Demolition and decommissioning contractors must take apart rooms where nobody may stand: unstable floors, contaminated cells, hot furnaces. They need a tracked remote demolition machine whose arm grips pipe, bar and broken concrete and lifts them out, while the operator watches from a safe place, directly or by camera. It must get in through ordinary site openings, reach over edges and round pipework, and bring the tool to a piece at a chosen angle.

It works outdoors and indoors in dust, rain and falling rubble, from a trailing site cable. If power or radio fails, nothing may drop or roll. Anyone beside it must be able to stop it from the side or from behind. It travels by truck and is sometimes craned in.

The maker builds small construction machines. It has a general fabrication and machining shop, and the usual suppliers of castings, mouldings, rubber, heat treatment, coatings, hydraulics and electrics.

| Target | Value |
|---|---|
| Yearly volume | 150 |
| Works cost | up to EUR 45,000 |
| Machine mass | one tonne |
| Width when travelling | up to 950 mm |
| Reach from turning axis | at least 3.2 m |
| Load in the grip, at full reach, level ground | 70 kg, at most 75% of tipping load (ISO 10567) |
| Pieces gripped | 40 to 180 mm across |
| Travel | at least 2 km/h; 15° ramp |
| Supply | 400 V, three-phase, 32 A, five-pole IEC 60309 plug; 11 kW motor |
| Stops | two on the machine, and one by radio |
| Transport | four tie-downs of 10 kN; one crane hook |

The designer's answer:

**1. A one-tonne machine must not follow its own load over**

The hard case is 70 kg at full reach. I allow 95 kg for rotator, gripper and tool holder. Suppose it stands on tracks as wide as the brief allows, 950 mm, with the arm sideways at 3.2 m. The other 905 kg resist with at most 905 × 0.475 = 430 kg m about the track's edge, and the tool uses up 95 × 2.1 = 200 of that. The tipping load is then at most 230 / 2.7 = 85 kg, so 70 kg is 82% of it, even before the arm's own weight is counted.

Ballast would break the mass target. I choose four folding legs. Their foot pins stand 830 mm to each side and 720 mm ahead and behind. Each leg swings in a plane square to the tracks and folds up 112°, inside the track width.

**2. Oil moves the joints**

Electric screw actuators would need a motor, brake and power cable at each of eight places, in rubble. One 11 kW motor and pump can serve eight cylinders, the gripper and all rotary drives. At 165 bar and 34 l/min the oil carries 34 × 165 / 600 = 9.4 kW, which at 85% efficiency takes 11 kW.

**3. Three arm sections**

Two sections of about 0.95 m would also reach 3.2 m, and would save a cylinder. But each tool position and angle would then leave almost no choice of arm shape, and a pipe in the way would end the job. I use 600, 1,080 and 680 mm, plus tool tilt.

With the first section lowered to 30° and the elbow at its stop, 18° short of straight, the reach is 400 + 520 + 1,056 + 680 + 957 = 3,613 mm to the jaw tips.

The second cylinder stands on the turret, not on the first section, so as the arm reaches out, the second section tips down only about half as far as the first. Static needs in that pose, with 70 kg, against 165 bar:

| Joint | Needed | Available |
|---|---|---|
| First section, 75/35 cylinder | 3.7 kN m | 57 kN × 0.119 m = 6.8 kN m |
| Second section, 70/40 | 4.9 kN m | 63.5 kN × 0.127 m = 8.1 kN m |
| Third section, 63/35 | 2.3 kN m | 51 kN × 0.070 m = 3.6 kN m |
| Tool tilt, 55/30 | 1.0 kN m | 27.5 kN × 0.051 m = 1.4 kN m |

The last two use the shortest lever in the range. Two welded stops end the elbow's travel towards straight. A switch 4° earlier stops the cylinders that drive towards them.

**4. Legs that hold more than they lift**

With the loaded arm slewed over one leg, I estimate 7.2 kN on that foot, still to be tested. The 63 mm leg cylinder has a 76 mm lever, and the sole's centre lies 576 mm from the pivot. At 165 bar it lifts 51.4 × 76 / 576 = 6.8 kN. Its load-holding valve relieves at 230 bar and so holds 9.4 kN. The valve sits on the cylinder, so the hoses see only pump pressure.

**5. Turning without twisting the hoses**

A bought four-point ball ring of 400 mm carries the turret. The arm's moment is about 7.7 kN m. The highest pull on one of the 16 M12 screws on the 364 mm circle is 4 × 7.7 / (16 × 0.364) = 5.3 kN, well below its preload of about 40 kN in class 8.8. A 360 N m orbital motor drives the ring 6:1, which gives about 2.1 kN m after gear losses. A rotary union with a slip ring feeds tracks and legs, so no hose limits the turning. The site cable hangs from the turret, though, and the operator must not wind it round the machine. The tracks can wind it too, so a sensor must count the turret's turns over the ground, and keep turret and tracks from winding further before the live cable tears. Which sensor, and how many turns the cable bears, are to be worked out.

**6. A grip that stays parallel**

Plain scissor fingers push a thick pipe out. Each finger here is a parallelogram of two links, moved by a common crosshead. The jaws open from about 1 mm to 204 mm between tooth tips. Their vees hold round bar from about 26 mm.

The 40/22 cylinder closes by pulling, with 14.5 kN. Each jaw then presses with at least 7.2 × 54 / 164 = 2.4 kN. A smooth 70 kg bar held upright needs friction of 687 / (2 × 2,400) = 0.14. Dry steel offers about 0.15, oily steel less, so twofold safety is missed. For twofold safety on dry steel the cylinder must pull 2 × 0.14 / 0.15 = 1.9 times as hard, which then holds oily steel down to 0.14 / 1.9 = 0.07; its size, links and pins are to be worked out, with no weight added.

**7. Tracks inside a doorway**

Rubber belts 180 mm wide stand 300 mm from the centre line, so they are 780 mm over all. A 560 N m wheel motor, rated here at 450 N m, pulls 3.9 kN a side on a 115 mm sprocket radius. A 15° ramp takes about 3.0 kN in all, plus rolling drag. Grease tensioners with recoil springs take up belt wear and swallowed stones.

**8. Plate for the structure, sheet plastic for the skin**

At 150 machines a year and this cost limit, patterns for cast arm sections and injection moulds for metre-long covers don't pay.

- Arm, legs, chassis and turret are mainly laser-cut S355, bent where that saves a seam, then welded. Pivot seats are bored after welding.
- Arm pins are 40 mm, hardened 42CrMo4, in greased composite bushes. With the first cylinder pushing at its 180 bar relief, the root pin sees about 80 kN, or 80,000 / (2 × 40 × 26) = 38 MPa on its bushes.
- Sprockets, idlers and jaw pads are 450 HB wear plate.
- A tie-down strap that pulls with 10 kN, 45° sideways, bends the beam's wall above its eye with 7.07 × 43.5 / 145 × 75.5 = 160 N m. Over a width of 100 mm the 5 mm wall alone would see 160 / 0.417 = 384 MPa, past its yield point of 355. An 8 mm plate inside the beam takes four fifths of this, at about 120 MPa. The bare corner under the plate sees 9.2 × 9.5 / 0.417 = 210 MPa.
- The two hood halves are vacuum-formed 4 mm ASA, with steel grilles at the lower front corners.
- Cylinders, motors, pump, valves, slew ring, rotator and camera are bought.

**9. Power, stops and lines**

The motor, bell housing and pump stand on four rubber mounts. The 21 A motor has a soft starter. One stop button is on the right side and one at the rear. Both, and the radio, break two channels, each with its own relay. Either relay drops the contactor and the valve supply. Holding valves then keep the cylinders, and spring-applied brakes keep tracks, slew and rotator.

Arm hoses are clipped to posts on both flanks and loop over the joints. The mains lead runs on a guide over the folded rear legs, and a separate eye takes the site cable's pull.

**Making**

1. Weld the leg brackets and bore their bosses while they are small enough for the mill, then weld them to the chassis. The tie-downs' backing plates go in before that, through the beams' open ends.
2. Weld chassis, turret, legs and arm. Face the slew seats and bore the forks afterwards.
3. Paint, then press in bushes.

**Assembly and service**

1. Chassis valve on its hatch, then travel motors, wheels, belts.
2. Leg cylinders, then the legs slid over them, feet and guards; then the chassis hoses.
3. Rotary union, slew ring, turret.
4. First and second arm sections, joined on the bench; then third section, tool holder, rotator and gripper.
5. Power unit, tank, cooler, valves and the other hoses, then the cabinet.
6. Looms; fill, bleed, test the stops, close the hoods.

The chassis valve comes out downward on its hatch, once its hoses, its plug and the rotary union's four screws are undone. The tank has a drain, a cleaning cover and a sight gauge that is read through the left hood. Arm and leg pins are greased through their heads.

**Check against the brief**

| Target | Verdict |
|---|---|
| 150 a year | Not shown: no part made in the shop needs a press die or a casting pattern, but the shop's hours are to be worked out |
| Cost | Not costed; plate work, formed hoods and catalogue hydraulics serve it, but parts and hours must be priced before release |
| One tonne | Missed: budget 1,030 kg, but the pieces add up to about 1,150 kg without oil. Will the buyer take that? If not, arm and chassis must lose about 150 kg and the oil's weight, and the feet must stand farther ahead and behind |
| Width | Met: 390 + 460 = 850 mm, the right side set by the video box; the left button, 32 mm proud of the grille's 380 mm, will make it 412 + 460 = 872 mm |
| Reach | Met: 3.61 m |
| 70 kg, 75% rule | To be tested: estimated tipping load 95 kg dry, so 74%; if it falls short, the feet must stand farther ahead and behind |
| Grip | Size met: 26 to 204 mm. Hold missed until the cylinder pulls harder |
| Speed | Met: 350°/s × 115 mm radius = 2.5 km/h, which takes 29 of the pump's 34 l/min |
| Ramp | Pull is enough, and the brakes hold 2 × 0.6 / 0.115 = 10.4 kN; belt grip to be tested, tipping with the folded arm downhill to be worked out |
| Supply | Met: 11 kW, 21 A motor, specified plug |
| Stops | Number met: right side, rear and radio. Missed on the left: someone there must reach round to the rear, so a third button must go on the left grille. Its lead's way through the turret, its gland and its socket on the full control board are to be worked out |
| Tie-downs | To be tested: with the strap 45° sideways the eye itself sees about 157 MPa, the plate that backs the beam's wall 120 MPa, and the beam's lower corner 210 MPa |
| Crane hook | One eye on the second section, with 11,300 / (2 × 20 × 15) = 19 MPa beside its hole; its welds and the arm's hold under the lift are to be worked out, balance to be tested |
| Power or radio failure | Holding valves and brakes act without power; the receiver must open its stop contacts when the signal is lost, to be tested |
| Dust, rain, rubble, heat | Not shown: the cabinet needs dust and spray tests, the hoods a drop test, and steel over them if they crack; the heat that hoods, hoses and belts bear is to be worked out |
| View by camera | Camera and transmitter are drawn; range to be tested |

Weak spots that stay open: there is no counterweight, so the stability margin is thin, and holds only on level ground and at the present 1,150 kg; a machine cut to one tonne would lose it. With the legs up and the arm sideways it falls even empty: its centre of mass is 0.72 − 95 × 2.9 / 1,150 = 0.48 m out, the belt's edge 0.39 m. Switches on legs and arm and a tilt sensor must keep the arm folded until all four feet bear load, and block reaching out unless it stands level, and lifting the feet unless the arm is folded. Without them the machine isn't safe to use; their places, leads and inputs are to be worked out. Apart from these switches and the elbow's, no arm joint reports its position, so the operator must keep the arm off the machine by sight; the poses that strike it must be worked out and barred. The motor's thermistor is not wired; the overload relay guards the motor, but can't feel blocked cooling, so the thermistor needs a relay of its own.

**Next**

1. Put the mass question to the buyer; the answer may reshape arm and chassis.
2. Work out the other six changes: the count of the turret's turns, the harder grip, the left stop button, the switches on legs and arm with their tilt sensor, the barred poses, and the thermistor's relay. The model that follows has none of them yet, and all six hold up its release.

design.py (build123d, millimetres) builds the pieces and their assembly, and ends with product, the parts list, where each made piece names the folder of its shop programs. Its other words: bodies: what moves as one, the first standing still; joins: how the copies of a body hold; joints: a tree, each at 0 in the pose drawn; stops: copies that meet at the end of a range; loops: pins that close a linkage; couples: gears, screws, belts and cables; followers: pushed along until they touch; order: each copy with the way it comes from, and how far; show: about six seconds of the product at work; yearly: how many are made in a year; spec: the ratings, loads, sizes and flows of such a product; drives: what moves each axis; tools: tool points with their payload; harnesses: wires and cables with their ends, holds and runs, cut to length. Part 1 of 6:

FILE: design.py
"""Remote demolition robot, 11 kW, one tonne: tracks, four outriggers, turret, three-section arm, rotator and gripper."""

import cmath
import math
from collections import namedtuple
from contextlib import contextmanager

from build123d import *


# The arm points to -y, and +x is the machine's left. Pieces of turret and arm are drawn in side
# view (x forward, y up, z to the right), those of an outrigger in end view (x outward, y up).

BAR = 165  # working pressure
ARM_HOLD, LEG_HOLD = 180, 230  # bar at which the load-holding valves relieve; a leg bears most with the loaded arm slewed over it
CLEAR = {3: 3.4, 4: 4.5, 5: 5.5, 6: 6.6, 8: 9, 10: 11, 12: 13.5, 16: 17.5}  # ISO 273, medium
PITCH = {4: 0.7, 5: 0.8, 6: 1, 8: 1.25, 10: 1.5, 12: 1.75, 16: 2}  # ISO 261, coarse
BEND_R = {2: 2, 3: 4, 5: 10, 8: 12}  # inside bend radius for each thickness

# Pins and bushes
Pin = namedtuple("Pin", "d grip head head_t thread flat", defaults=[0])  # flat: on the head, from the axis
ARM_PIN = Pin(40, 165, 56, 6, 10, 22)
LINK_PIN = Pin(30, 165, 44, 6, 10, 17)
HORN_PIN = Pin(30, 110, 44, 6, 10, 17)
LEG_PIN = Pin(30, 136, 44, 6, 10, 17)
LEG_ROD_PIN = Pin(25, 120, 36, 6, 8, 14)
LEG_BASE_PIN = Pin(25, 96, 36, 6, 8, 14)
GUARD_PIN = Pin(16, 130, 24, 4, 8)
FINGER_DRIVE_PIN = Pin(25, 145, 34, 4, 8)
FINGER_PIN = Pin(20, 145, 28, 4, 8)
JAW_PIN = Pin(16, 46.4, 24, 4, 8)
CRANK_PIN = Pin(16, 57, 24, 4, 8)
PIN_PLAY = 0.05  # f7 in H8
PIN_FLOAT = 0.8  # so that the end washer seats on the pin, and leaves the fork unbent
PIN_STOP, STOP_PLAY = (8, 20, 6), 0.5  # the block beside the head's flat
PIN_RELIEF = (2.5, 0.5)  # width and depth of the grinding relief
NIPPLE_D, NIPPLE_PITCH, NIPPLE_L, NIPPLE_TAP = 10, 1, 6.5, 12  # DIN 3405, M10 x 1
NIPPLE_WELL, NIPPLE_H = 18, 3  # it lies sunk in the pin's head
GREASE_WAY, GREASE_OUTLET, OUTLET_OFF_MIDDLE = 9, 4, 6
TAP_DEPTH = 26
LEAD_IN = 1
WASHER_T, FLUSH_WASHER_T, COUNTERSINK = 6, 5, 18  # ISO 10642 M8
Sleeve = namedtuple("Sleeve", "outside bore length")
ARM_BOSS = Sleeve(64, 44, 119.5)
LINK_BOSS = Sleeve(49, 34, 119.5)
LEG_BOSS = Sleeve(49, 34, 105)
IDLER_HUB = Sleeve(44, 23, 85)
SPROCKET_HUB = Sleeve(59, 32, 58.5)
FINGER_SPACER = Sleeve(44, 25.5, 49.4)
GUIDE_SPACER = FINGER_SPACER._replace(outside=27, bore=20.5)
GUARD_BOSS = Sleeve(24, 16.5, 123)
TANK_SPIGOT = Sleeve(32, 25, 25)
HOSE_TAIL = Sleeve(32, 25, 50)  # for a DN32 hose
BEAD = [(32, 8), (34, 7), (34, 5), (31, 0)]  # on the hose tail: diameter, back from its tip
BOSS_PLAY = 0.4  # of a boss in its cut hole, before welding

# Cylinders: closed is from pin to pin; the ports lie port_x from the base pin, on that side,
# and over the tube unless lanes set them beside it. Hoses of 14 are DN8, those of 12 DN6
Ram = namedtuple("Ram", "bore rod stroke closed tube pin base_w rod_w port_x side hose lanes", defaults=[None])
EYE_W = 123.5  # of an eye that fills a fork of the arm
LEG_RAM = Ram(63, 35, 188, 398, 73, 25, 75, 90, 170, 1, 10)  # closed, it stops the leg at LEG_SWING, before the guard meets its ear
FIRST_RAM = Ram(75, 35, 305, 479, 85, 30, EYE_W, 89, 260, 1, 14)  # closed, it stops the arm clear of hoods and rear cover
SECOND_RAM = Ram(70, 40, 390, 548, 82, 30, EYE_W, EYE_W, 250, 1, 14, (-94, -118))
THIRD_RAM = Ram(63, 35, 340, 502, 73, 30, EYE_W, 89, 215, -1, 14)  # its stroke ends before its tube meets the second section's belly
TILT_RAM = Ram(55, 30, 258, 417, 65, 30, 89, EYE_W, 60, 1, 12)  # its stroke's ends are those of TILT_RANGE; the lever is 51 mm at least
RAM_BASE, PISTON_L, ROD_NECK = 40, 34, 38
RAM_PADS = (70, 190)  # guard screws, back from the gland
PAD_H, LANE_Y = 18, 10
FRONT_GUARD_LOW, GUARD_DOUBLER = 40, (100, 104)
FITTING_L, SIGNAL_HOSE, MOTOR_HOSE, TOOL_HOSE, MAIN_HOSE = 30, 10, 13, 16, 19

# Tracks: rubber belt 180 x 72 x 37
TRACK_X, TRACK_W, TRACK_PITCH, TRACK_LINKS = 300, 180, 72, 37
WHEEL_Y, WHEEL_Z, WHEEL_R, WHEEL_T = 486, 220, 112, 20
CARCASS_T, TREAD_H, HORN_H, HORN_GAP = 22, 16, 20, 28
SPROCKET_TEETH, SPROCKET_TIP = 10, 128
ROLLER_R, ROLLER_W, ROLLER_RIM, ROLLER_WAIST = 45, 110, 20, 44
ROLLER_Y = (-130, 40, 210)
ROLLER_Z = WHEEL_Z - WHEEL_R + ROLLER_R
AXLE_D = 20
SEAL_D, SEAL_W, SEAL_SEAT, THRUST_T = 32, 7, 9, 1.5  # DIN 3760, 20 x 32 x 7
FRAME_W, FRAME_T, FRAME_TOP, FRAME_LOW, FRAME_WEB_END, FRAME_END = 124, 5, 305, 175, 360, 545
FRAME_IN = FRAME_W - 2 * FRAME_T
GREASE_HOLE = (97, 248)
SIDE_PLATE_SCREWS = [(-170, 245), (310, 245)]
BULKHEAD_Y, BULKHEAD_T = 50, 10
TENSIONER_UP, TENSIONER_D, TENSIONER_BODY, TENSIONER_ROD = 10, 56, 235, 34
SLACK, TAKE_UP, RECOIL = 20, 15, 20  # from a new belt's place, grease moves the idler in to fit the belt and out as it wears; the spring yields from any setting
YOKE_Y, YOKE_END, YOKE_W, YOKE_H, YOKE_T, YOKE_SCREW_L = 340, 28, FRAME_IN - 1, 77, 12, 16
RAIL_Y, RAIL_T, RAIL_SLOT, RAIL_ROOT, RAIL_PLAY = (260, 520), 6, 40, 330, 0.5
FRAME_RIB_H = FRAME_TOP - FRAME_T - WHEEL_Z - YOKE_H / 2 - RAIL_PLAY - RAIL_T
WHEEL_PILOT, WHEEL_BOLTS = 125, 160  # wheel flange of an orbital motor
SAE_A_PILOT, SAE_A_BOLTS = 82.55, 106.4  # SAE A two-bolt flange
SAE_B_PILOT, SAE_B_BOLTS = 101.6, 146  # SAE B two-bolt flange
ORBIT_SHAFT, ORBIT_SEAT, ORBIT_KEY, ORBIT_KEY_L = 32, 58, 10, 45  # shaft end 32 x 58 of all three motors
TRAVEL_SHOULDER, SLEW_SHOULDER = 50, 10  # from the motor's flange
KEYWAY_TO = 19.3  # DIN 6885, 10 x 8 on a shaft of 32

# Chassis
TUB_W, TUB_L, TUB_LOW, TUB_TOP, TUB_T = 380, 650, 195, 444, 5
WALL_T, WALL_TOP, CHASSIS_DECK_T = 15, 462, 12
MOTOR_PLATE_T, MOTOR_PLATE_ROOT, GUSSET_T = 20, (-35, 65), 8
WALL_Y = TUB_L / 2 + WALL_T
TENSIONER_L = YOKE_Y - BULKHEAD_Y - BULKHEAD_T
NECK_W, NECK_H, NECK_T, NECK_R, NECK_Z = 200, 150, 5, 12, 378
WALL_RIB_W, WALL_RIB_T = 90, 8
NECK_CLAMP, NECK_CLAMP_Y, NECK_CLAMP_SCREWS, NECK_CLAMP_BORE, NECK_CLAMP_PLATE, LEG_LANES = (124, 30, 40), 440, 66, 11, 8, (18, 48)  # holds the legs' hoses
CHASSIS_VALVE = (160, 150, 140)
CHASSIS_VALVE_SCREWS = (120, 110)
HATCH_SCREWS = [(x, y) for x in (-158, 158) for y in (-100, 0, 100)]
BELLY_HOLES, BELLY_SCREWS = 420, 228
TRAVEL_HOSE_ARCH = 30  # over the hand hole's edge
UNION_SCREWS, UNION_D, UNION_FLOAT, UNION_LUG = 126, 100, 4, (20, 75)
LASHING_W, LASHING_T, LASHING_HOLE, LASHING_AT, LASHING_LAP = 76, 15, 36, (618, 262), 110  # four eyes, for 10 kN each
LASHING_BACKING = (NECK_H - 2 * NECK_R, 100, 8)  # height between the neck's corners, length, thickness

# Outriggers
LEG_Y, LEG_W, LEG_T, LEG_SWING = 720, 120, 5, 112
LEG_PIVOT, FOOT_PIVOT, LEG_RAM_BASE, LEG_RAM_ROD, GUARD_PIVOT = (240, 340), (830, 90), (205, 448), (710, 155), (42, 508)
LEG_BACK, LEG_SLOPE, LEG_BACK_L = (446, 409), -34, 515
LEG_BACK_PROUD = 0.5  # of the sides, so that the guard slides on the back alone
LEG_BELLY, LEG_BELLY_SLOPE, LEG_BELLY_L = (232, 285), -23.5, 530  # closes the leg to a box
DOUBLER_T = 8  # inside the leg, at the rod's pin
BRACKET_GAP, BRACKET_T, BRACKET_LOW = 76, 10, 290
NECK_L = LEG_Y - BRACKET_GAP / 2 - BRACKET_T - WALL_Y
HAND_HOLE_SCREWS = [(-82, 370), (82, 370)]
GUARD_GAP, GUARD_T, GUARD_SWING, GUARD_STOP_TOP = 124, 3, 90, 548
GUARD_BACK = [(66, 532), (310, 532), (484, 387.4)]
FOOT_W, FOOT_T, SOLE_T, FOOT_FLAT, FOOT_INBOARD, FOOT_ROCK = 170, 8, 10, 132, 14, (-12, 4)
LEG_NOSE_LOW = 45

# Slew ring, module 4, 120 and 20 teeth
SLEW_H, RACE_H, RACE_D, RACE_BORE = 60, 50, 400, 320
Seat = namedtuple("Seat", "outside pilot bore t")
LOWER_SEAT, UPPER_SEAT, PILOT_H = Seat(476, RACE_D - 0.1, 376, 17), Seat(404, RACE_BORE - 0.1, 296, 12), 3
SLEW_Z = TUB_TOP + CHASSIS_DECK_T + LOWER_SEAT.t
SLEW_MODULE, RING_TEETH, PINION_TEETH, SLEW_BACKLASH, PINION_W = 4, 120, 20, 0.3, 34
OUTER_BOLTS, INNER_BOLTS, SLEW_BOLT_COUNT = 436, 364, 16
PINION_X = SLEW_MODULE * (RING_TEETH + PINION_TEETH) / 2
PINION_HUB, PINION_L, SLEW_MOTOR_SEAT = 56, ORBIT_SEAT + 0.5, 82.6
GEAR_GUARD_R, GEAR_GUARD_H, GEAR_GUARD_T, GEAR_GUARD_SEAM = (254, 68), 75, 3, 2  # round the ring, and round the pinion and its motor's screws

# Turret, in side view
DECK_Z, DECK_T, DECK_W, DECK_FRONT, DECK_REAR = SLEW_Z + SLEW_H + UPPER_SEAT.t, 12, 750, 525, -428
DECK_TOP = DECK_Z + DECK_T
SLOT_X, PARTITION_T = 134, 6
BAY_X = SLOT_X + PARTITION_T
PARTITION_WINDOW = [(-70, 590, 30), (450, 590, 30), (450, 815, 50), (260, 815, 30), (220, 750, 30), (-70, 750, 30)]  # for hoses, and the arm's pins
TRIM_T, TRIM_LIP = 2, 8
HOOD_RIM, HOOD_X, HOOD_LOW, HOOD_TOP, HOOD_T, HOOD_DRAFT, HOOD_EDGE = 133, 380, 552, 1176, 4, 3, 40
HOOD_PROFILE = [(539, 480), (539, 822, 60), (370, 1038, 500), (170, HOOD_TOP, 350), (-450, HOOD_TOP, 70), (-450, 480)]
HOOD_GROOVES = [((130, 900), 530, 64, 12), ((175, 1025), 230, 18, 3), ((-270, 1025), 220, 18, 3), ((-55, 615), 660, 18, 3)]  # middle, length, width, depth
HOOD_GROOVE_R = 18
HOOD_GRAIN = 0.03  # the formed skin stands this proud under the washers
HOOD_WINDOW = ((-50, 1064), 196, 96)
FLAP_AXIS, FLAP_W, FLAP_OPEN, FLAP_KNOB = (-86, 1002), 132, 140, (0, 102)
HINGE_SCREWS = [(FLAP_AXIS[0] + x, FLAP_AXIS[1] - 24) for x in (-20, 20)]
HOOD_VENTS = [(x, z + k * 21) for x in (-226, -164) for z in (672, 746, 820) for k in (-1, 0, 1)]
VENT_L, VENT_W, TRIM_R = 50, 11, 12
HOOD_SIDE_SCREWS, HOOD_TOP_SCREWS, HOOD_TAB, HOOD_TAB_T = (240, -320), (20, -340), 40, 10
GRILLE_TOP, GRILLE_BACK, GRILLE_T = 820, 295, 5
HOOD_STEP, HOOD_HOLE = (GRILLE_BACK - 2, GRILLE_TOP + 2), 10
GRILLE_SLOTS = [(786, 30), (734, 38), (662, 62)]  # height of the middle, opening
KEEPER, KEEPER_Z = (40, 34, 2), GRILLE_TOP - 9.5
LAMP_X, LAMP_Z, LAMP_OPENING = 246, 1008, (160, 112)
LAMP_FLOOR, LAMP_BACK = 946, 275
LAMP_TRAY_SCREWS = [(335, 1003), (366, 968)]
VIDEO_BOX, VIDEO_BOX_AT, VIDEO_SCREWS = (160, 180, 80), (376, 718), (110, 140)
VIDEO_SOCKETS_AT, AERIAL_AT = (12, 60), (-40, 30)
MOTOR_AXIS, MOTOR_X, MOTOR_L = (280, 719), 50, 400  # IEC 132: y and z of the shaft, x of its shoulder
MOTOR_FEET = [(MOTOR_X - 89 - b, MOTOR_AXIS[0] + y) for b in (0, 178) for y in (-108, 108)]  # IEC 132M: A 216, B 178, C 89
MOTOR_FLANGE, MOTOR_BOLTS, MOTOR_SPIGOT, MOTOR_HOLE = 300, 265, 230, 14.5  # IEC FF265
MOTOR_H, MOTOR_FOOT_T, MOTOR_FLANGE_T = 132, 14, 14
MOTOR_SHAFT_L, MOTOR_KEY_TO, PUMP_SHAFT_L, PUMP_PILOT_L = 80, 22, 41, 9.7  # IEC 132; SAE B
CLAW_GAP, CLAW_HUBS = 24, (45, 30)  # claw coupling size 38: between its hubs; the motor's hub, and the pump's short one
MOUNT_H, BELL_L, BELL_FLANGE_T = 30, MOTOR_SHAFT_L + CLAW_GAP + PUMP_SHAFT_L, 16
BELL_FOOT_W, BELL_FOOT_T, BELL_FOOT_REACH = 40, 8, 44  # the unit's centre of mass lies midway between the mounts
SUCTION_X, SUCTION_L, SUCTION_GRIP, PUMP_TAIL, ELBOW_R = 290, 300, 40, 66, 38
TANK_L, TANK_H, TANK_W, TANK_T, TANK_AT = 540, 250, 198, 3, (-75, 975)
TANK_SCREWS = [(x, y) for x in (-286, 286) for y in (-30, 35, 100)]
TANK_BOSS_D, TANK_BOSS_T, TANK_PORT, COPPER_T = 36, 12, 16, 1.5  # M12 x 1.5 ports, DIN 7603 rings
SENSOR_AT = (50, 10)  # out from the tank's back, up from its middle: the switch trips with 13 l left, 55 mm over the strainer
GAUGE_AT, GAUGE_BOLTS, GAUGE, GAUGE_SLOT = (85, 48), 76, (34, 108, 20), (84, 26)  # its middle is at 17 l
PORTHOLE_AT, PORTHOLE_D, PORTHOLE_RIM, PORTHOLE_RING_T, PORTHOLE_COVER_T = (160, 99), 130, 176, 12, 5  # for cleaning
GASKET_T, GASKET_GAP = 3, 2.5
SOCKET_D, SOCKET_L, STRAINER_D, STRAINER_NECK, STRAINER_H = 40, 20, 80, 10, 45  # the pump draws from 30 mm over the floor
G1_D, G1_PITCH, G1_GRIP = 33.25, 2.309, 15  # ISO 228, G 1
FILTER_AT, FILTER_SCREWS, FILTER_PAD_T, FILTER_TAP = (-170, 975), 100, 20, 15
COOLER_Z, COOLER_H, COOLER_BACK, COOLER_GAP, COOLER_TAP = 997, 230, 445, 6, 18  # the gap is to each partition
COOLER_X = SLOT_X - COOLER_GAP
COOLER_BUSH, COOLER_SLEEVE = 20, Sleeve(12, 8.4, 2 * COOLER_GAP + PARTITION_T)  # the sleeves float in rubber, so the side bolts don't pull on the cooler
COOLER_SIDE_SCREWS = [(-408, COOLER_Z + z) for z in (-85, 85)]
COOLER_REAR_SCREWS = (236, 190)
CORE_W, CORE_PITCH, CORE_ROWS = 190, 14, 14  # the cooler's air passages
REAR_STOP_AT, REAR_COVER_SCREWS = (-60, 843), [(x, 408) for x in (-112, 112)]
BANK_AT, BANK_SCREWS = (255, -455), 196
RECEIVER_AT, RECEIVER_SCREWS = (320, 865), 130
CABINET_AT, CABINET_W, CABINET_H, CABINET_D, CABINET_T = (45, 934), 330, 350, 180, 3
MOUNTING_T, RIM_W, RIM_T, LID_T = 5, 378, 6, 3
FOAM_T, FOAM_GAP, FOAM_W = 6, 4, 7  # squeezed by a third
LID_Z = CABINET_D + RIM_T + FOAM_GAP
CABINET_SCREWS, LID_SCREWS = [(x, y) for x in (-140, 140) for y in (-150, 20)], (358, 280)
ISOLATOR_AT, STOP_AT, STARTER_AT, SUPPLY_AT, EARTH_AT = (-90, 122), (-28, 122), (70, 118), (20, 32), (-110, 0)  # in the cabinet
BUTTON_HOLE = 22.3  # IEC 60947-5-1, 22 mm
POD_D, POD_BORE, POD_H, POD_TOP = 58, 46, 30, 3  # lifts the stop button's whole head out of the hood
BOARD_AT, BOARD_L, BOARD_W, BOARD_T, STANDOFF_H = (0, -62), 256, 84, 1.6, 12
BOARD_HOLES = [(x, y) for x in (-122, -40.5, 40.5, 122) for y in (-22, 36)]
OUTLET_PITCH, OUTLET_COUNT, OUTLET_Z = 24, 10, 20
REAR_GLANDS = [(122, 45), (85, 140)]  # mains, motor: up, out from the back
BEAM_Y, BEAM_W, BEAM_T, BEAM_TOP = 393, 76, 12, 1129
GUIDE_W, GUIDE_H, GUIDE_T, GUIDE_TIP, GUIDE_SCREWS = 90, 36, 5, 910, (38, 46)
LEAD_CLAMP, LEAD_CLAMP_SCREWS, LEAD_CLAMPS = (48, 30, 32), 33, (490, 815, 895)  # DIN 3015
MAINS_PLUG_AT = (0, 1020, 960)
RELIEF_Y, RELIEF_T, RELIEF_HOLE, RELIEF_DROP = 875, 8, 20, 20  # the eye on which the site's cable hangs
HOOK, GRIP_EYE, GRIP_L, SITE_CABLE = (80, 40, 8), (70, 30, 4), 250, 20  # length, width and wire of the DIN 5299 C hook and of the grip's eye
MAINS_HOLE, MAINS_HOLE_AT, FRAME_EARTH_AT = 90, (-250, 1095), (-190, 960)
POST_CLIP, TAIL_CLIP, BAY_CLIP, LAMP_CLIP = (-100, 675), (-240, 895), (170, 778), (255, 905)  # screws of the cable clips on the partitions
FLOOR_CLIP, MANIFOLD_CLIP = (145, 125), (20, 16)

ROOT, FIRST_RAM_BASE, SECOND_RAM_BASE = (400, 680), (216, 712), (554, 672)
FIRST_L, SECOND_L, THIRD_L = 600, 1080, 680
FIRST_ANGLE, SECOND_ANGLE, THIRD_ANGLE, TOOL_ANGLE = 125, 29, -47, -35
FIRST_HORN, ELBOW_LOBE, HORN_LOBE = (640, 115), 47, 36
ELBOW_RANGE = (-108, -18)  # from straight
TILT_RANGE = (-125, 25)
SWITCH_D, SWITCH_L, SWITCH_UP, SWITCH_PROUD, SWITCH_NUT_H = 30, 60, 121, 5, 5  # IEC 60947-5-2, M30; its face is proud of the elbow stops
BRIDGE_BACK, BRIDGE_T = 10, 5
LIFT_X, LIFT_PAD_L, LIFT_PAD_T, LIFT_T, LIFT_HOLE, LIFT_UP = 345, 120, 12, 15, 40, 34  # over the centre of mass when the arm is folded
PAD_CLIP, BACK_CLIP_X = (-35, -28), 510
SECOND_RAM_ROD, THIRD_RAM_BASE = (245, -75), (420, -95)
SECOND_BACK = [(75, 44), (235, 66), (980, 42)]
HEEL, THIRD_HORN, ROCKER_PIVOT, ROCKER_RAM, ROCKER_LINK = (140, -130), (40, 165), (595, 5), (470, 115), (510, 190)
HOLDER_LINK, HOLDER_FACE, HOLDER_T, TOOL_AXIS = (60, 135), 126, 15, 55
BOX_W, FORK_GAP, PLATE_T, WEB_T, LUG_T = 110, 125, 10, 5, 20
BOX_IN = BOX_W - 2 * PLATE_T
POST_D, POST_H, POST_TAP, CLIP_WALL, CLIP_TAB = 20, 25, 16, 3, 2
FIRST_POST, SECOND_POSTS, THIRD_POST = (365, 30), {"second low": (260, 45), "second high": (690, 30)}, (260, 25)
ROOT_CLIPS = {("root", -1): (285, 700), ("root", 1): (240, 632), ("deck", 1): (285, 632)}
BUNDLES = {"root": (34, 34), "deck": (None, 28), "first": (34, 34), "second low": (34, 34), "second high": (24, 34), "third": (34, None)}  # in the clips: right, left
SHELF_X, SHELF_T, SHELF_SCREWS = 815, 5, [(x, y) for x in (-80, 80) for y in (-22, 38)]
SHELF_FRONT, SHELF_TRIM_Y, SHELF_TRIM_L, TRIM_GRIP = 125, -110, 90, 0.2
JUNCTION_BOX, JUNCTION_Z, JUNCTION_SCREWS = (230, 120, 85), 100, (190, 0)
MAST_AT, MAST_D, MAST_WALL, MAST_RISE, MAST_R, MAST_REACH, MAST_DROP = (-138, 135), 25, 2.5, 135, 55, 170, 15

# Rotator and gripper: x along the tool from the holder's face, y across, z up
ROTATOR_D, ROTATOR_L, ROTATOR_RING, ROTATOR_FACE, ROTATOR_PILOT = 210, 108, 270, 145, 80
ROTATOR_SCREWS = (70, 140)
FLANGE_D, FLANGE_T, FLANGE_BOLTS, FLANGE_BORE = 236, 15, 200, 100
BARREL_D, BARREL_T, BARREL_END = 140, 5, 320
BODY_X, BODY_W, BODY_H, BODY_END, BODY_T = BARREL_END + FLANGE_T, 180, 125, 505, 15
CHEEK_SCREWS, CHEEK_TAP = (365, 420, 480), 18
DRIVE_PIVOT, GUIDE_PIVOT, CRANK_AT = (535, 80), (592, 38), (541, 23)
FINGER_L, FINGER_ANGLE, FINGER_T, JAW_GAP = 165, 19, 25, 26.4
BUSH_SEAT = {16: 18, 20: 23, 25: 28}  # ISO 3547
JAW_CORE, JAW_CORE_AT = (60, 30), (110, -28)  # from the drive link's outer pin
JAW_PAD, JAW_PAD_T, JAW_VEE, JAW_TEETH = (54, 18), 20, 12, 3  # a toothed vee
CROSSHEAD, CROSSHEAD_X, CROSSHEAD_T, GRIP_RAM_SCREWS = (80, 20), 450, 10, 56
SLIDE_PLATE, SLIDE_SCREWS, SLIDE_SINK, SLIDE_PLAY = (75, 28, 5), 45, 0.8, 0.5
ROD_END_X, ROD_END_L, ROD_NUT_H = 470, 64, 8  # ISO 12240-4, series K, size 16
CRANK_ROLLER_D, CRANK_ROLLER_L = 26, 16  # DIN 179


# ---------------------------------------------------------------- sketch and feature helpers

BASE = (Align.CENTER, Align.CENTER, Align.MIN)
HANG = (Align.CENTER, Align.CENTER, Align.MAX)


def ahead(start, angle, along, across=0):
    """The point that lies along and across a line which leaves start at angle."""
    point = complex(*start) + complex(along, across) * cmath.rect(1, math.radians(angle))
    return point.real, point.imag


def heading(a, b):
    return math.degrees(math.atan2(b[1] - a[1], b[0] - a[0]))


def outline(*corners):
    """A face through corners, anticlockwise: (x, y) is sharp, (x, y, r) rounded, ((x, y), r) a lobe round that centre."""
    nodes = [(Vector(c[0]), c[1], 0) if isinstance(c[0], tuple) else (Vector(c[:2]), 0, sum(c[2:])) for c in corners]
    sides, arcs = [], []
    for (a, lobe_a, _), (b, lobe_b, _) in zip(nodes, nodes[1:] + nodes[:1]):
        way = (b - a).normalized().rotate(Axis.Z, math.degrees(math.asin((lobe_a - lobe_b) / (b - a).length)))
        out = Vector(way.Y, -way.X)
        sides.append([a + out * lobe_a, b + out * lobe_b, way])
    for (_, lobe, radius), before, after in zip(nodes, sides[-1:] + sides, sides):
        back = radius * math.tan(math.radians(before[2].get_angle(after[2])) / 2) if radius else 0
        before[1], after[0] = before[1] - before[2] * back, after[0] + after[2] * back
        arcs.append([Edge.make_tangent_arc(before[1], before[2], after[0])] if lobe or radius else [])
    face = Face(Wire([edge for arc, (a, b, _) in zip(arcs, sides) for edge in (*arc, Edge.make_line(a, b))]))
    return face if face.normal_at().Z > 0 else -face


def folded(points, t):
    """The section of a bent sheet. One face runs through points, and the metal lies to its left."""
    angles = [heading(a, b) for a, b in zip(points, points[1:])]
    near, far = [points[0]], [ahead(points[0], angles[0], 0, t)]
    for point, before, after in zip(points[1:], angles, angles[1:]):
        turn = (after - before + 180) % 360 - 180
        near.append((*point, BEND_R[t] + t * (turn > 0)))
        far.append((*ahead(point, before, -t * math.tan(math.radians(turn / 2)), t), BEND_R[t] + t * (turn < 0)))
    return outline(*near, points[-1], ahead(points[-1], angles[-1], 0, t), *far[::-1])


def channel(width, depth, t, top=0):
    """The section of a channel with its web at top and its flanges hanging down."""
    return folded([(width / 2, top - depth), (width / 2, top), (-width / 2, top), (-width / 2, top - depth)], t)


def holes(d, *centres):
    """Round holes in the sketch that is being built."""
    with Locations(*centres):
        Circle(d / 2, mode=Mode.SUBTRACT)


def grid(x, y, centre=(0, 0)):
    """The corners of a rectangular hole pattern; two holes if one side is 0."""
    return sorted({(centre[0] + i * x / 2, centre[1] + k * y / 2) for i in (-1, 1) for k in (-1, 1)})


def circle_of(d, count):
    """A bolt circle that straddles the axes."""
    return [ahead((0, 0), (k + 0.5) * 360 / count, d / 2) for k in range(count)]


def gear(module, teeth, backlash):
    """The face of a 20 degree involute spur gear, with a tooth on +x."""
    pitch, pressure = module * teeth / 2, math.radians(20)
    base, tip, root = pitch * math.cos(pressure), pitch + module, pitch - 1.25 * module

    def half_tooth(r):
        roll, flare = math.acos(min(base / r, 1)), 0.12 * max(base / r - 1, 0)  # the hob leaves the root wider
        return math.degrees((math.pi * module / 2 - backlash) / (2 * pitch) + math.tan(pressure) - pressure - math.tan(roll) + roll + flare)

    foot, edges = max(base, root), []
    for middle in (k * 360 / teeth for k in range(teeth)):
        rise, fall = ([ahead((0, 0), middle + side * half_tooth(r), r) for r in (root, foot, pitch, tip)] for side in (-1, 1))
        edges += [Edge.make_three_point_arc(*rise[1:]), Edge.make_line(rise[3], fall[3]), Edge.make_three_point_arc(*fall[1:])]
        edges += [Edge.make_line(*flank[:2]) for flank in (rise, fall) if foot > root]
        edges.append(Edge.make_line(fall[0], ahead((0, 0), middle + 360 / teeth - half_tooth(root), root)))
    return Face(Wire(edges))


def fitting(at, way, hose):
    """A swivel nut with its crimped ferrule, standing on a port."""
    seat = Plane(origin=at, z_dir=way)
    with BuildPart() as end:
        with BuildSketch(seat.offset(-3)):
            RegularPolygon(hose / 2 + 3, 6)
        extrude(amount=14)
        with BuildSketch(seat):
            Circle(hose / 2 + 1.2)
        extrude(amount=FITTING_L)
    return end.part


# ---------------------------------------------------------------- pins, bosses and washers


def headed_pin(size):
    """The head lies under z = 0; the far end is tapped for the screw of the end washer. Those of arm and legs are greased through the head."""
    radius, length = (size.d - PIN_PLAY) / 2, size.grip + PIN_FLOAT
    with BuildPart() as pin:
        Cylinder(radius, length, align=BASE)
        Cylinder(size.head / 2, size.head_t, align=HANG)
        ends = pin.edges().filter_by(GeomType.CIRCLE).group_by(Axis.Z)
        chamfer(ends[0] + ends[-1], LEAD_IN)
        with BuildSketch():
            Circle(size.d / 2)
            Circle(size.d / 2 - PIN_RELIEF[1], mode=Mode.SUBTRACT)
        extrude(amount=PIN_RELIEF[0], mode=Mode.SUBTRACT)
        with Locations((0, 0, length)):
            Hole(size.thread / 2, TAP_DEPTH)
        if size.flat:
            split(bisect_by=Plane.YZ.offset(size.flat), keep=Keep.BOTTOM)
            outlet = size.grip / 2 - OUTLET_OFF_MIDDLE
            with Locations(Pos(0, 0, -size.head_t) * Rot(180, 0, 0)):
                CounterBoreHole(GREASE_WAY / 2, NIPPLE_D / 2, NIPPLE_TAP, size.head_t + outlet + GREASE_OUTLET)
                Hole(NIPPLE_WELL / 2, NIPPLE_H)
            with Locations(Pos(0, 0, outlet) * Rot(0, 90, 0)):
                Cylinder(GREASE_OUTLET / 2, radius, align=BASE, mode=Mode.SUBTRACT)
    return pin.part


def sleeve(size):
    with BuildPart() as tube:
        Cylinder(size.outside / 2, size.length)
        Hole(size.bore / 2)
        chamfer(tube.edges().filter_by(GeomType.CIRCLE), LEAD_IN)
    return tube.part


def ring(outside, bore, t):
    with BuildPart() as disc:
        with BuildSketch():
            Circle(outside / 2)
            Circle(bore / 2, mode=Mode.SUBTRACT)
        extrude(amount=t)
    return disc.part


def flat_bar(length, width, t):
    with BuildPart() as bar:
        with BuildSketch():
            Rectangle(length, width)
        extrude(amount=t)
    return bar.part


def make_arm_pin():
    return headed_pin(ARM_PIN)


def make_link_pin():
    return headed_pin(LINK_PIN)


def make_horn_pin():
    return headed_pin(HORN_PIN)


def make_leg_pin():
    return headed_pin(LEG_PIN)


def make_leg_rod_pin():
    return headed_pin(LEG_ROD_PIN)


def make_leg_base_pin():
    return headed_pin(LEG_BASE_PIN)


def make_guard_pin():
    return headed_pin(GUARD_PIN)


def make_finger_drive_pin():
    return headed_pin(FINGER_DRIVE_PIN)


def make_finger_pin():
    return headed_pin(FINGER_PIN)


def make_jaw_pin():
    return headed_pin(JAW_PIN)


def make_crank_pin():
    return headed_pin(CRANK_PIN)


def make_pin_stop():
    return flat_bar(*PIN_STOP)


def make_arm_boss():
    return sleeve(ARM_BOSS)


def make_link_boss():
    return sleeve(LINK_BOSS)


def make_leg_boss():
    return sleeve(LEG_BOSS)


def make_guard_boss():
    return sleeve(GUARD_BOSS)


def make_large_end_washer():
    return ring(ARM_PIN.head, CLEAR[10], WASHER_T)


def make_end_washer():
    return ring(LINK_PIN.head, CLEAR[10], WASHER_T)


def make_flush_washer():
    with BuildPart() as washer:
        Cylinder(LEG_ROD_PIN.head / 2, FLUSH_WASHER_T, align=BASE)
        with Locations((0, 0, FLUSH_WASHER_T)):
            CounterSinkHole(CLEAR[8] / 2, COUNTERSINK / 2, counter_sink_angle=90)
    return washer.part


def make_clip_post():
    with BuildPart() as post:
        Cylinder(POST_D / 2, POST_H, align=BASE)
        with Locations((0, 0, POST_H)):
            Hole(3, POST_TAP)
    return post.part


# ---------------------------------------------------------------- chassis


def make_chassis_tub():
    with BuildPart() as tub:
        with BuildSketch(Plane.XZ):
            add(folded([(-TUB_W / 2, TUB_TOP), (-TUB_W / 2, TUB_LOW), (TUB_W / 2, TUB_LOW), (TUB_W / 2, TUB_TOP)], TUB_T))
        extrude(amount=TUB_L / 2, both=True)
        with BuildSketch(Plane.XY.offset(TUB_LOW)):
            RectangleRounded(286, 222, 20)  # the valve comes out downward
            with Locations(grid(0, BELLY_HOLES)):
                SlotOverall(200, 110)  # hand holes
            with Locations(HATCH_SCREWS + grid(BELLY_SCREWS, BELLY_HOLES)):
                Circle(3)
        extrude(amount=TUB_T, mode=Mode.SUBTRACT)
    return tub.part


def make_valve_hatch():
    """Carries the chassis valve, and shuts its opening in the belly"""
    with BuildPart() as hatch:
        with BuildSketch():
            RectangleRounded(340, 250, 15)
            holes(CLEAR[6], *HATCH_SCREWS)
            holes(CLEAR[8], *grid(*CHASSIS_VALVE_SCREWS))
        extrude(amount=TUB_T)
    return hatch.part


def make_belly_cover():
    """Shuts a hand hole, and lets water out"""
    with BuildPart() as cover:
        with BuildSketch():
            SlotOverall(BELLY_SCREWS + 26, 136)
            holes(CLEAR[6], (0, 0), *grid(BELLY_SCREWS, 0))
        extrude(amount=2)
    return cover.part


def make_chassis_wall():
    """Closes the tub; its ears carry the track frames."""
    side, ear, low = TUB_W / 2 + 8, TRACK_X - FRAME_W / 2, TUB_LOW - 10
    half = [(ear, low), (ear, 285), (side, 315, 20), (side, WALL_TOP)]
    with BuildPart() as wall:
        with BuildSketch():
            add(outline(*half, *[(-x, *rest) for x, *rest in half[::-1]]))
            with Locations((0, NECK_Z)):
                RectangleRounded(NECK_W - 16, NECK_H - 16, 15, mode=Mode.SUBTRACT)
            with Locations((0, 240)):
                SlotOverall(300, 64, mode=Mode.SUBTRACT)  # travel hoses
        extrude(amount=WALL_T)
    return wall.part


def make_wall_rib():
    """Backs the wall behind the neck's lower flange, and leads its pull into the tub's sides"""
    return flat_bar(TUB_W - 2 * TUB_T, WALL_RIB_W, WALL_RIB_T)


def make_chassis_deck():
    with BuildPart() as deck:
        with BuildSketch():
            Rectangle(TUB_W + 16, TUB_L)
            Circle(LOWER_SEAT.outside / 2 + 10)
            holes(LOWER_SEAT.bore - 20, (0, 0))
            holes(CLEAR[12], *circle_of(OUTER_BOLTS, SLEW_BOLT_COUNT))
        extrude(amount=CHASSIS_DECK_T)
    return deck.part


def slew_seat(size, bolts, hole):
    """A ring welded to a deck. Its face and its pilot, which centres the race, are cut after welding."""
    with BuildPart() as seat:
        Cylinder(size.outside / 2, size.t, align=BASE)
        Cylinder(size.pilot / 2, size.t + PILOT_H, align=BASE)
        chamfer(seat.edges().group_by(Axis.Z)[-1], LEAD_IN / 2)
        Hole(size.bore / 2)
        with Locations(circle_of(bolts, SLEW_BOLT_COUNT)):
            Hole(hole / 2)
    return seat.part


def make_lower_slew_seat():
    return slew_seat(LOWER_SEAT, OUTER_BOLTS, 12)


def make_upper_slew_seat():
    return slew_seat(UPPER_SEAT, INNER_BOLTS, CLEAR[12])


NECK_HOLES = [(x, -NECK_H / 2, NECK_CLAMP_Y - WALL_Y) for x, _ in grid(NECK_CLAMP_SCREWS, 0)]


def make_chassis_neck():
    with BuildPart() as neck:
        with BuildSketch():
            RectangleRounded(NECK_W, NECK_H, NECK_R)
            RectangleRounded(NECK_W - 2 * NECK_T, NECK_H - 2 * NECK_T, NECK_R - NECK_T, mode=Mode.SUBTRACT)
        extrude(amount=NECK_L)
        with Locations([Pos(*hole) * Rot(90, 0, 0) for hole in NECK_HOLES]):
            Hole(CLEAR[6] / 2, NECK_T)
    return neck.part


def make_lashing_eye():
    """Lies on the neck's side; the strap leaves under the leg bracket. The hole is at the origin"""
    half = LASHING_W / 2
    with BuildPart() as eye:
        with BuildSketch():
            add(outline(((0, 0), half), (half, LASHING_LAP, 15), (-half, LASHING_LAP, 15)))
            holes(LASHING_HOLE, (0, 0))
        extrude(amount=LASHING_T)
    return eye.part


def make_lashing_backing():
    """Lies inside the neck's wall, behind a lashing eye, and keeps a sideways strap from bending the wall"""
    return flat_bar(*LASHING_BACKING)


def bracket_plate(window, tapped):
    """One wall of the bracket that carries two legs, their cylinders and their guards. The ear in its middle stops the guards short of dead centre."""
    ear = ahead(GUARD_PIVOT, GUARD_SWING + heading(GUARD_PIVOT, GUARD_BACK[0]), math.dist(GUARD_PIVOT, GUARD_BACK[0]))[0]
    with BuildPart() as plate:
        with BuildSketch():
            add(outline((0, BRACKET_LOW), (200, BRACKET_LOW, 100), (LEG_PIVOT, 44), (LEG_RAM_BASE, 30), (74, 490, 20), (GUARD_PIVOT, 20), (ear, 524, 4), (ear, GUARD_STOP_TOP, 8), (0, GUARD_STOP_TOP)))
            holes(LEG_BOSS.outside + BOSS_PLAY, LEG_PIVOT)
            holes(LEG_BASE_PIN.d, LEG_RAM_BASE)
            holes(GUARD_BOSS.outside + BOSS_PLAY, GUARD_PIVOT)
            mirror(about=Plane.YZ)
            with Locations((0, NECK_Z)):
                RectangleRounded(*window, 15, mode=Mode.SUBTRACT)
            if tapped:
                holes(8, *tapped)
        extrude(amount=BRACKET_T)
    return plate.part


def make_inner_bracket_plate():
    return bracket_plate((NECK_W - 16, NECK_H - 16), [])


def make_outer_bracket_plate():
    return bracket_plate((130, 110), HAND_HOLE_SCREWS)


def make_bracket_floor():
    return flat_bar(360, BRACKET_GAP, 8)


def make_bracket_rib():
    return flat_bar(170, BRACKET_GAP, 8)


def make_bracket_cover():
    with BuildPart() as cover:
        with BuildSketch():
            add(outline((-196, BRACKET_LOW + 3, 8), (196, BRACKET_LOW + 3, 8), (196, 385, 8), (110, 470, 8), (-110, 470, 8), (-196, 385, 8)))
            holes(CLEAR[8], *HAND_HOLE_SCREWS)
        extrude(amount=2)
    return cover.part


# ---------------------------------------------------------------- tracks (x aft, y up)


def make_track_frame_side():
    low_top = FRAME_TOP - 25
    lobes = [corner for y in ROLLER_Y for corner in ((y - 50, FRAME_LOW, 15), ((y, ROLLER_Z), 24), (y + 50, FRAME_LOW, 15))]
    with BuildPart() as side:
        with BuildSketch():
            add(outline((-WALL_Y, FRAME_LOW), *lobes, (FRAME_END, FRAME_LOW, 30), (FRAME_END, low_top, 40), (FRAME_WEB_END + 40, low_top, 30), (FRAME_WEB_END, FRAME_TOP), (-WALL_Y, FRAME_TOP)))
            holes(CLEAR[10], *[(y, ROLLER_Z) for y in ROLLER_Y])
            holes(44, GREASE_HOLE)
            holes(5, *SIDE_PLATE_SCREWS)
        extrude(amount=FRAME_T)
    return side.part


def make_track_frame_top():
    return flat_bar(FRAME_WEB_END + WALL_Y, FRAME_IN, FRAME_T)


def make_track_frame_rib():
    """Leads the outer side plate's load across to the ear of a chassis wall."""
    return flat_bar(FRAME_IN, FRAME_RIB_H, WALL_T)


def make_track_bulkhead():
    top, half = FRAME_TOP - FRAME_T - WHEEL_Z, FRAME_IN / 2
    with BuildPart() as bulkhead:
        with BuildSketch():
            add(outline((-half, -18), (half, -18), (half, top - 14), (half - 14, top), (14 - half, top), (-half, top - 14)))
            holes(CLEAR[12], (0, TENSIONER_UP))
        extrude(amount=BULKHEAD_T)
    return bulkhead.part


def make_track_side_plate():
    with BuildPart() as plate:
        with BuildSketch():
            add(outline((-200, 186, 10), (400, 186, 10), (440, 243, 20), (400, 300, 10), (-200, 300, 10)))
            holes(60, (GREASE_HOLE[0], 243))
            holes(CLEAR[5], *SIDE_PLATE_SCREWS)
        extrude(amount=3)
    return plate.part


def make_travel_motor_plate():
    with BuildPart() as plate:
        with BuildSketch():
            add(outline(((0, 0), 98), *[(WHEEL_Y - WALL_Y, z) for z in MOTOR_PLATE_ROOT]))
            holes(WHEEL_PILOT + 0.3, (0, 0))
            holes(12, *circle_of(WHEEL_BOLTS, 4))
        extrude(amount=MOTOR_PLATE_T)
    return plate.part


def make_travel_motor_gusset():
    """Braces the motor's plate against the chassis wall"""
    with BuildPart() as gusset:
        with BuildSketch():
            add(outline((10, 0), (70, 0), (70, 8), (8, 70), (0, 70), (0, 10)))
        extrude(amount=GUSSET_T)
    return gusset.part


def make_sprocket():
    with BuildPart() as sprocket:
        with BuildSketch():
            Circle(WHEEL_R)
            with PolarLocations(0, SPROCKET_TEETH):
                add(outline((WHEEL_R - 6, -17), (SPROCKET_TIP, -7, 5), (SPROCKET_TIP, 7, 5), (WHEEL_R - 6, 17)))
            holes(SPROCKET_HUB.outside + BOSS_PLAY, (0, 0))
            holes(36, *circle_of(144, 5))
        extrude(amount=WHEEL_T)
    return sprocket.part


def make_sprocket_hub():
    with BuildPart() as hub:
        add(sleeve(SPROCKET_HUB))
        Box(KEYWAY_TO, ORBIT_KEY, SPROCKET_HUB.length, align=(Align.MIN, Align.CENTER, Align.CENTER), mode=Mode.SUBTRACT)
    return hub.part


def make_idler():
    with BuildPart() as idler:
        with BuildSketch():
            Circle(WHEEL_R)
            holes(IDLER_HUB.outside + BOSS_PLAY, (0, 0))
            holes(44, *circle_of(132, 6))
        extrude(amount=WHEEL_T)
    return idler.part


def sealed_hub(blank, length):
    """Bores a wheel for two bushes, with a seal outside each; the room between them is filled with grease."""
    with BuildPart() as hub:
        add(blank)
        with Locations(Pos(0, 0, length / 2), Pos(0, 0, -length / 2) * Rot(180, 0, 0)):
            CounterBoreHole(IDLER_HUB.bore / 2, SEAL_D / 2, SEAL_SEAT)
        rims = hub.edges().filter_by(GeomType.CIRCLE)
        ends = rims.group_by(Axis.Z)
        chamfer(ends[0] + ends[-1] + rims.group_by(SortBy.RADIUS)[0], LEAD_IN)
    return hub.part


def make_idler_hub():
    with BuildPart() as blank:
        Cylinder(IDLER_HUB.outside / 2, IDLER_HUB.length)
    return sealed_hub(blank.part, IDLER_HUB.length)


def make_idler_rail():
    """One lies over the yoke and one under it. They tie the frame's sides together, and their prongs stiffen the fork up to the axle"""
    (front, back), half, slot = RAIL_Y, FRAME_IN / 2, RAIL_SLOT / 2
    with BuildPart() as rail:
        with BuildSketch():
            add(outline((front, 0), (RAIL_ROOT, 0), (RAIL_ROOT, slot, 10), (back, slot, 10), (back, half), (front, half)))
            mirror(about=Plane.XZ)
        extrude(amount=RAIL_T)
    return rail.part


def make_idler_axle():
    """Lies in the yoke, where two set screws lock it."""
    with BuildPart() as axle:
        Cylinder((AXLE_D - PIN_PLAY) / 2, YOKE_W)
        chamfer(axle.edges().filter_by(GeomType.CIRCLE), LEAD_IN)
    return axle.part


def make_idler_yoke():
    """The crosspiece on which the tensioner pushes. With its two arms it slides between the rails"""
    with BuildPart() as yoke:
        with BuildSketch():
            Rectangle(YOKE_W, YOKE_H)
            holes(CLEAR[12], (0, TENSIONER_UP))
        extrude(amount=YOKE_T)
    return yoke.part


def make_yoke_arm():
    """The idler's axle lies at the origin"""
    half, back = YOKE_H / 2, YOKE_Y + YOKE_T - WHEEL_Y
    with BuildPart() as arm:
        with BuildSketch():
            add(outline((back, -half), (YOKE_END, -half, 10), (YOKE_END, half, 10), (back, half)))
            holes(AXLE_D, (0, 0))
        extrude(amount=YOKE_T)
        with Locations(Pos(YOKE_END, 0, YOKE_T / 2) * Rot(0, 90, 0)):
            Hole(3, YOKE_END)
    return arm.part


def make_track_roller():
    with BuildPart() as roller:
        with Locations((0, 0, (ROLLER_W - ROLLER_RIM) / 2), (0, 0, (ROLLER_RIM - ROLLER_W) / 2)):
            Cylinder(ROLLER_R, ROLLER_RIM)
        Cylinder(ROLLER_WAIST / 2, ROLLER_W)
    return sealed_hub(roller.part, ROLLER_W)


def make_track_axle():
    with BuildPart() as axle:
        Cylinder((AXLE_D - PIN_PLAY) / 2, FRAME_IN)
        chamfer(axle.edges().filter_by(GeomType.CIRCLE), LEAD_IN)
        with Locations(axle.faces().filter_by(Axis.Z)):
            Hole(5, TAP_DEPTH)
    return axle.part


# ---------------------------------------------------------------- outriggers (x outward, y up)

LEG_TIP = ahead(LEG_BACK, LEG_SLOPE, LEG_BACK_L)


def make_leg_side():
    tip, heel = (ahead(corner, LEG_SLOPE, 0, -LEG_BACK_PROUD) for corner in (LEG_TIP, LEG_BACK))
    with BuildPart() as side:
        with BuildSketch():
            add(outline((236, 422, 30), (198, 366, 40), (203, 300, 40), (257, 257, 60), (735, 50, 120), (tip[0], 38, 6), (*tip, BEND_R[LEG_T] + LEG_T), heel))
            holes(LEG_PIN.d, LEG_PIVOT, FOOT_PIVOT)
            holes(LEG_ROD_PIN.d, LEG_RAM_ROD)
        extrude(amount=LEG_T)
    return side.part


def make_leg_back():
    with BuildPart() as back:
        with BuildSketch():
            add(folded([(LEG_TIP[0], LEG_NOSE_LOW), LEG_TIP, LEG_BACK], LEG_T))
        extrude(amount=LEG_W / 2 - LEG_T, both=True)
    return back.part


def make_leg_belly():
    return flat_bar(LEG_BELLY_L, LEG_W - 2 * LEG_T, LEG_T)


def make_leg_collar():
    return ring(60, LEG_PIN.d, (LEG_PIN.grip - LEG_W) / 2)


def make_leg_doubler():
    return ring(50, LEG_ROD_PIN.d, DOUBLER_T)


def make_leg_guard_back():
    with BuildPart() as back:
        with BuildSketch():
            add(folded(GUARD_BACK[::-1], GUARD_T))
        extrude(amount=GUARD_GAP / 2, both=True)
    return back.part


def make_leg_guard_cheek():
    with BuildPart() as cheek:
        with BuildSketch():
            add(outline((GUARD_PIVOT, 20), (150, 466, 100), (250, 420, 100), (350, 382, 150), (450, 362, 30), GUARD_BACK[2], (*GUARD_BACK[1], 7), GUARD_BACK[0]))
            holes(GUARD_PIN.d + 0.3, GUARD_PIVOT)
        extrude(amount=GUARD_T)
    return cheek.part


def make_foot_plate():
    heel, toe = (-FOOT_FLAT / 2, 0), (FOOT_FLAT / 2, 0)
    with BuildPart() as plate:
        with BuildSketch():
            add(folded([ahead(heel, 150, 38), heel, toe, ahead(toe, 30, 38)], FOOT_T))
        extrude(amount=FOOT_W / 2, both=True)
    return plate.part


def make_foot_lug():
    """Its outer edge meets the leg's nose, so that a foot which is dragged inward can't roll onto its edge."""
    drop = SOLE_T + FOOT_T - FOOT_PIVOT[1]
    stop = ahead((0, 0), -FOOT_ROCK[1], LEG_TIP[0] - LEG_T - FOOT_PIVOT[0], LEG_NOSE_LOW - FOOT_PIVOT[1])[0]
    with BuildPart() as lug:
        with BuildSketch():
            add(outline((-66, drop), (stop, drop), (stop, -36), ((0, 0), 33)))
            holes(LEG_BOSS.outside + BOSS_PLAY, (0, 0))
        extrude(amount=FOOT_T)
    return lug.part


def make_foot_sole():
    with BuildPart() as sole:
        with BuildSketch():
            RectangleRounded(FOOT_FLAT - 10, FOOT_W - 4, 12)
        extrude(amount=SOLE_T)
    return sole.part

# ---------------------------------------------------------------- turret


def make_slew_pinion():
    with BuildPart() as pinion:
        Cylinder(PINION_HUB / 2, PINION_L, align=BASE)
        with BuildSketch(Plane.XY.offset(PINION_L)):
            add(gear(SLEW_MODULE, PINION_TEETH, SLEW_BACKLASH))
        extrude(amount=-PINION_W)
        Hole(ORBIT_SHAFT / 2)
        chamfer(pinion.edges(Select.LAST).filter_by(GeomType.CIRCLE), LEAD_IN)
        Box(KEYWAY_TO, ORBIT_KEY, PINION_L, align=(Align.MIN, Align.CENTER, Align.MIN), mode=Mode.SUBTRACT)
    return pinion.part


def make_gear_guard():
    """A skirt under the turret's deck, round the slew ring and its pinion"""
    with BuildPart() as guard:
        with BuildSketch():
            for skin, mode in ((GEAR_GUARD_T / 2, Mode.ADD), (-GEAR_GUARD_T / 2, Mode.SUBTRACT)):
                add(outline(((0, 0), GEAR_GUARD_R[0] + skin), ((PINION_X, 0), GEAR_GUARD_R[1] + skin)), mode=mode)
            with Locations((-GEAR_GUARD_R[0], 0)):
                Rectangle(2 * GEAR_GUARD_T, GEAR_GUARD_SEAM, mode=Mode.SUBTRACT)
        extrude(amount=GEAR_GUARD_H / 2, both=True)
    return guard.part


BELL_FEET = [(MOTOR_X + BELL_FLANGE_T + BELL_FOOT_REACH, MOTOR_AXIS[0] + y) for y, _ in circle_of(MOTOR_BOLTS, 4)[2:]]
MOTOR_MOUNTS = MOTOR_FEET[2:] + BELL_FEET
BANK_FEET = [screw for side in (-1, 1) for screw in grid(BANK_SCREWS, 0, (side * BANK_AT[0], BANK_AT[1]))]


def make_turret_deck():
    half = DECK_W / 2
    with BuildPart() as deck:
        with BuildSketch():
            add(outline((-half, -DECK_FRONT, 12), (half, -DECK_FRONT, 12), (half, -DECK_REAR, 36), (-half, -DECK_REAR, 36)))
            holes(UNION_D + 2 * UNION_FLOAT, (0, 0))
            Rectangle(UNION_LUG[0] + 0.6, UNION_LUG[1] + UNION_FLOAT, align=(Align.CENTER, Align.MAX), mode=Mode.SUBTRACT)  # the fork that turns the rotary union's spool
            holes(50, (-OUTER_BOLTS / 2 - 12, 0))  # slewed over each outer bolt to tighten it, and to grease the teeth
            holes(CLEAR[12], *circle_of(INNER_BOLTS, SLEW_BOLT_COUNT))
            holes(SLEW_MOTOR_SEAT, (PINION_X, 0))
            holes(12, *grid(SAE_A_BOLTS, 0, (PINION_X, 0)))
            holes(10, *MOTOR_MOUNTS)
            holes(8, *REAR_COVER_SCREWS, *BANK_FEET)
        extrude(amount=DECK_T)
    return deck.part


def make_root_lug():
    """Carries the first section and both lower cylinders, and runs back over the slew ring as a rib."""
    with BuildPart() as lug:
        with BuildSketch():
            add(outline((-195, DECK_TOP), (DECK_FRONT - 10, DECK_TOP), (SECOND_RAM_BASE, 36), (ROOT, 50), (FIRST_RAM_BASE, 36), (90, 615, 80), (-195, 572, 5)))
            holes(ARM_PIN.d, ROOT)
            holes(LINK_PIN.d, FIRST_RAM_BASE, SECOND_RAM_BASE)
            holes(6, *ROOT_CLIPS.values())
        extrude(amount=LUG_T)
    return lug.part


def partition(tapped, passage):
    """A wall between the arm's slot and a side bay; the motor passes under its tail."""
    with BuildPart() as wall:
        with BuildSketch():
            top = HOOD_TOP - 8
            add(outline((-118, DECK_TOP), (DECK_FRONT, DECK_TOP), (DECK_FRONT, 822, 50), (363, 1032, 490), (167, top, 340), (-440, top, 64), (-440, 885, 10), (-118, 885, 70)))
            add(outline(*PARTITION_WINDOW), mode=Mode.SUBTRACT)
            holes(COOLER_BUSH, *COOLER_SIDE_SCREWS)
            holes(6, *LAMP_TRAY_SCREWS, LAMP_CLIP, *tapped)
            holes(*passage)
        extrude(amount=PARTITION_T)
    return wall.part


def make_right_partition():
    return partition([ahead(CABINET_AT, 0, *screw) for screw in CABINET_SCREWS] + grid(RECEIVER_SCREWS, 0, RECEIVER_AT) + [POST_CLIP, TAIL_CLIP], (MAINS_HOLE, MAINS_HOLE_AT))


def make_left_partition():
    return partition([ahead(TANK_AT, 0, *screw) for screw in TANK_SCREWS] + [BAY_CLIP], (FILTER_SCREWS + 26, FILTER_AT))


def make_hood_tab():
    with BuildPart() as tab:
        Box(HOOD_TAB, HOOD_TAB, HOOD_TAB_T, align=BASE)
        Hole(4)
    return tab.part


def grille(side):
    """The slotted guard round a front corner of the turret; side is 1 on the left."""
    x, y = side * (DECK_W / 2 + GRILLE_T), -DECK_FRONT - GRILLE_T
    with BuildPart() as guard:
        with BuildSketch(Plane.XY.offset(DECK_Z + 4)):
            add(folded([(side * SLOT_X, y), (x, y), (x, -GRILLE_BACK)][::side], GRILLE_T))
        extrude(amount=GRILLE_TOP - DECK_Z - 4)
        with BuildSketch(Plane.XZ.offset(DECK_FRONT)):
            for z, opening in GRILLE_SLOTS:
                with Locations((side * LAMP_X, z)):
                    RectangleRounded(160, opening, 6)
            with Locations((side * LAMP_X, KEEPER_Z)):
                Circle(3)
        extrude(amount=GRILLE_T, mode=Mode.SUBTRACT)
    return guard.part


def make_left_grille():
    return grille(1)


def make_right_grille():
    with BuildPart() as guard:
        add(grille(-1))
        with BuildSketch(Plane.YZ):
            with Locations(grid(*VIDEO_SCREWS, (-VIDEO_BOX_AT[0], VIDEO_BOX_AT[1]))):
                Circle(CLEAR[6] / 2)
            with Locations((-VIDEO_BOX_AT[0] - VIDEO_SOCKETS_AT[0], VIDEO_BOX_AT[1] + VIDEO_SOCKETS_AT[1])):
                SlotOverall(56, 26)  # the video box's two sockets
            with Locations((-VIDEO_BOX_AT[0] - AERIAL_AT[0], VIDEO_BOX_AT[1] + AERIAL_AT[1])):
                Circle(11)
        extrude(amount=-HOOD_X, mode=Mode.SUBTRACT)
    return guard.part


def make_hood_keeper():
    """Screwed to the grille's top; the hood's front edge slides in behind it."""
    width, height, t = KEEPER
    with BuildPart() as keeper:
        with BuildSketch():
            add(outline((-width / 2, -9, 3), (width / 2, -9, 3), (width / 2, height - 9, 14), (-width / 2, height - 9, 14)))
            holes(CLEAR[6], (0, 0))
        extrude(amount=t)
    return keeper.part


def hood_body(inset, rim=HOOD_RIM):
    """The solid form of the right hood half, inset from its outer skin. It is drawn along z."""
    flank = math.radians(28)  # of the grooves, from the side's face
    with BuildPart() as body:
        with BuildSketch(Plane.XY.offset(rim)):
            add(outline(*HOOD_PROFILE))
            if inset:
                offset(amount=(HOOD_RIM - rim) * math.tan(math.radians(HOOD_DRAFT)) - inset)
        extrude(amount=HOOD_X - inset - rim, taper=HOOD_DRAFT)
        fillet(body.edges().group_by(Axis.Z)[-1].sort_by(Axis.Y)[1:], HOOD_EDGE - inset)
        wider = 2 * inset * math.tan(flank / 2)
        for middle, length, width, depth in HOOD_GROOVES:
            for down in (0, depth):
                with BuildSketch(Plane.XY.offset(HOOD_X - inset - down)):
                    with Locations(middle):
                        SlotCenterToCenter(length - width, width + wider - 2 * down / math.tan(flank))
            loft(ruled=True, mode=Mode.SUBTRACT)
        fillet([edge for lip in body.faces().sort_by(Axis.Z)[-1].inner_wires() for edge in lip.edges()], HOOD_GROOVE_R - inset)
    return body.part


def hood_seats(side):
    """The frames on the outer skin where the hood's screws bear; side is 1 on the left."""
    out = BAY_X + HOOD_TAB / 2 + 0.5
    top = HOOD_TOP - (out - HOOD_RIM) * math.tan(math.radians(HOOD_DRAFT))
    return ([Pos(x, DECK_TOP + HOOD_TAB / 2, -side * HOOD_X) * Rot(90 + 90 * side, 0, 0) for x in HOOD_SIDE_SCREWS]
            + [Pos(x, top, -side * out) * Rot(-90 - side * HOOD_DRAFT, 0, 0) for x in HOOD_TOP_SCREWS])
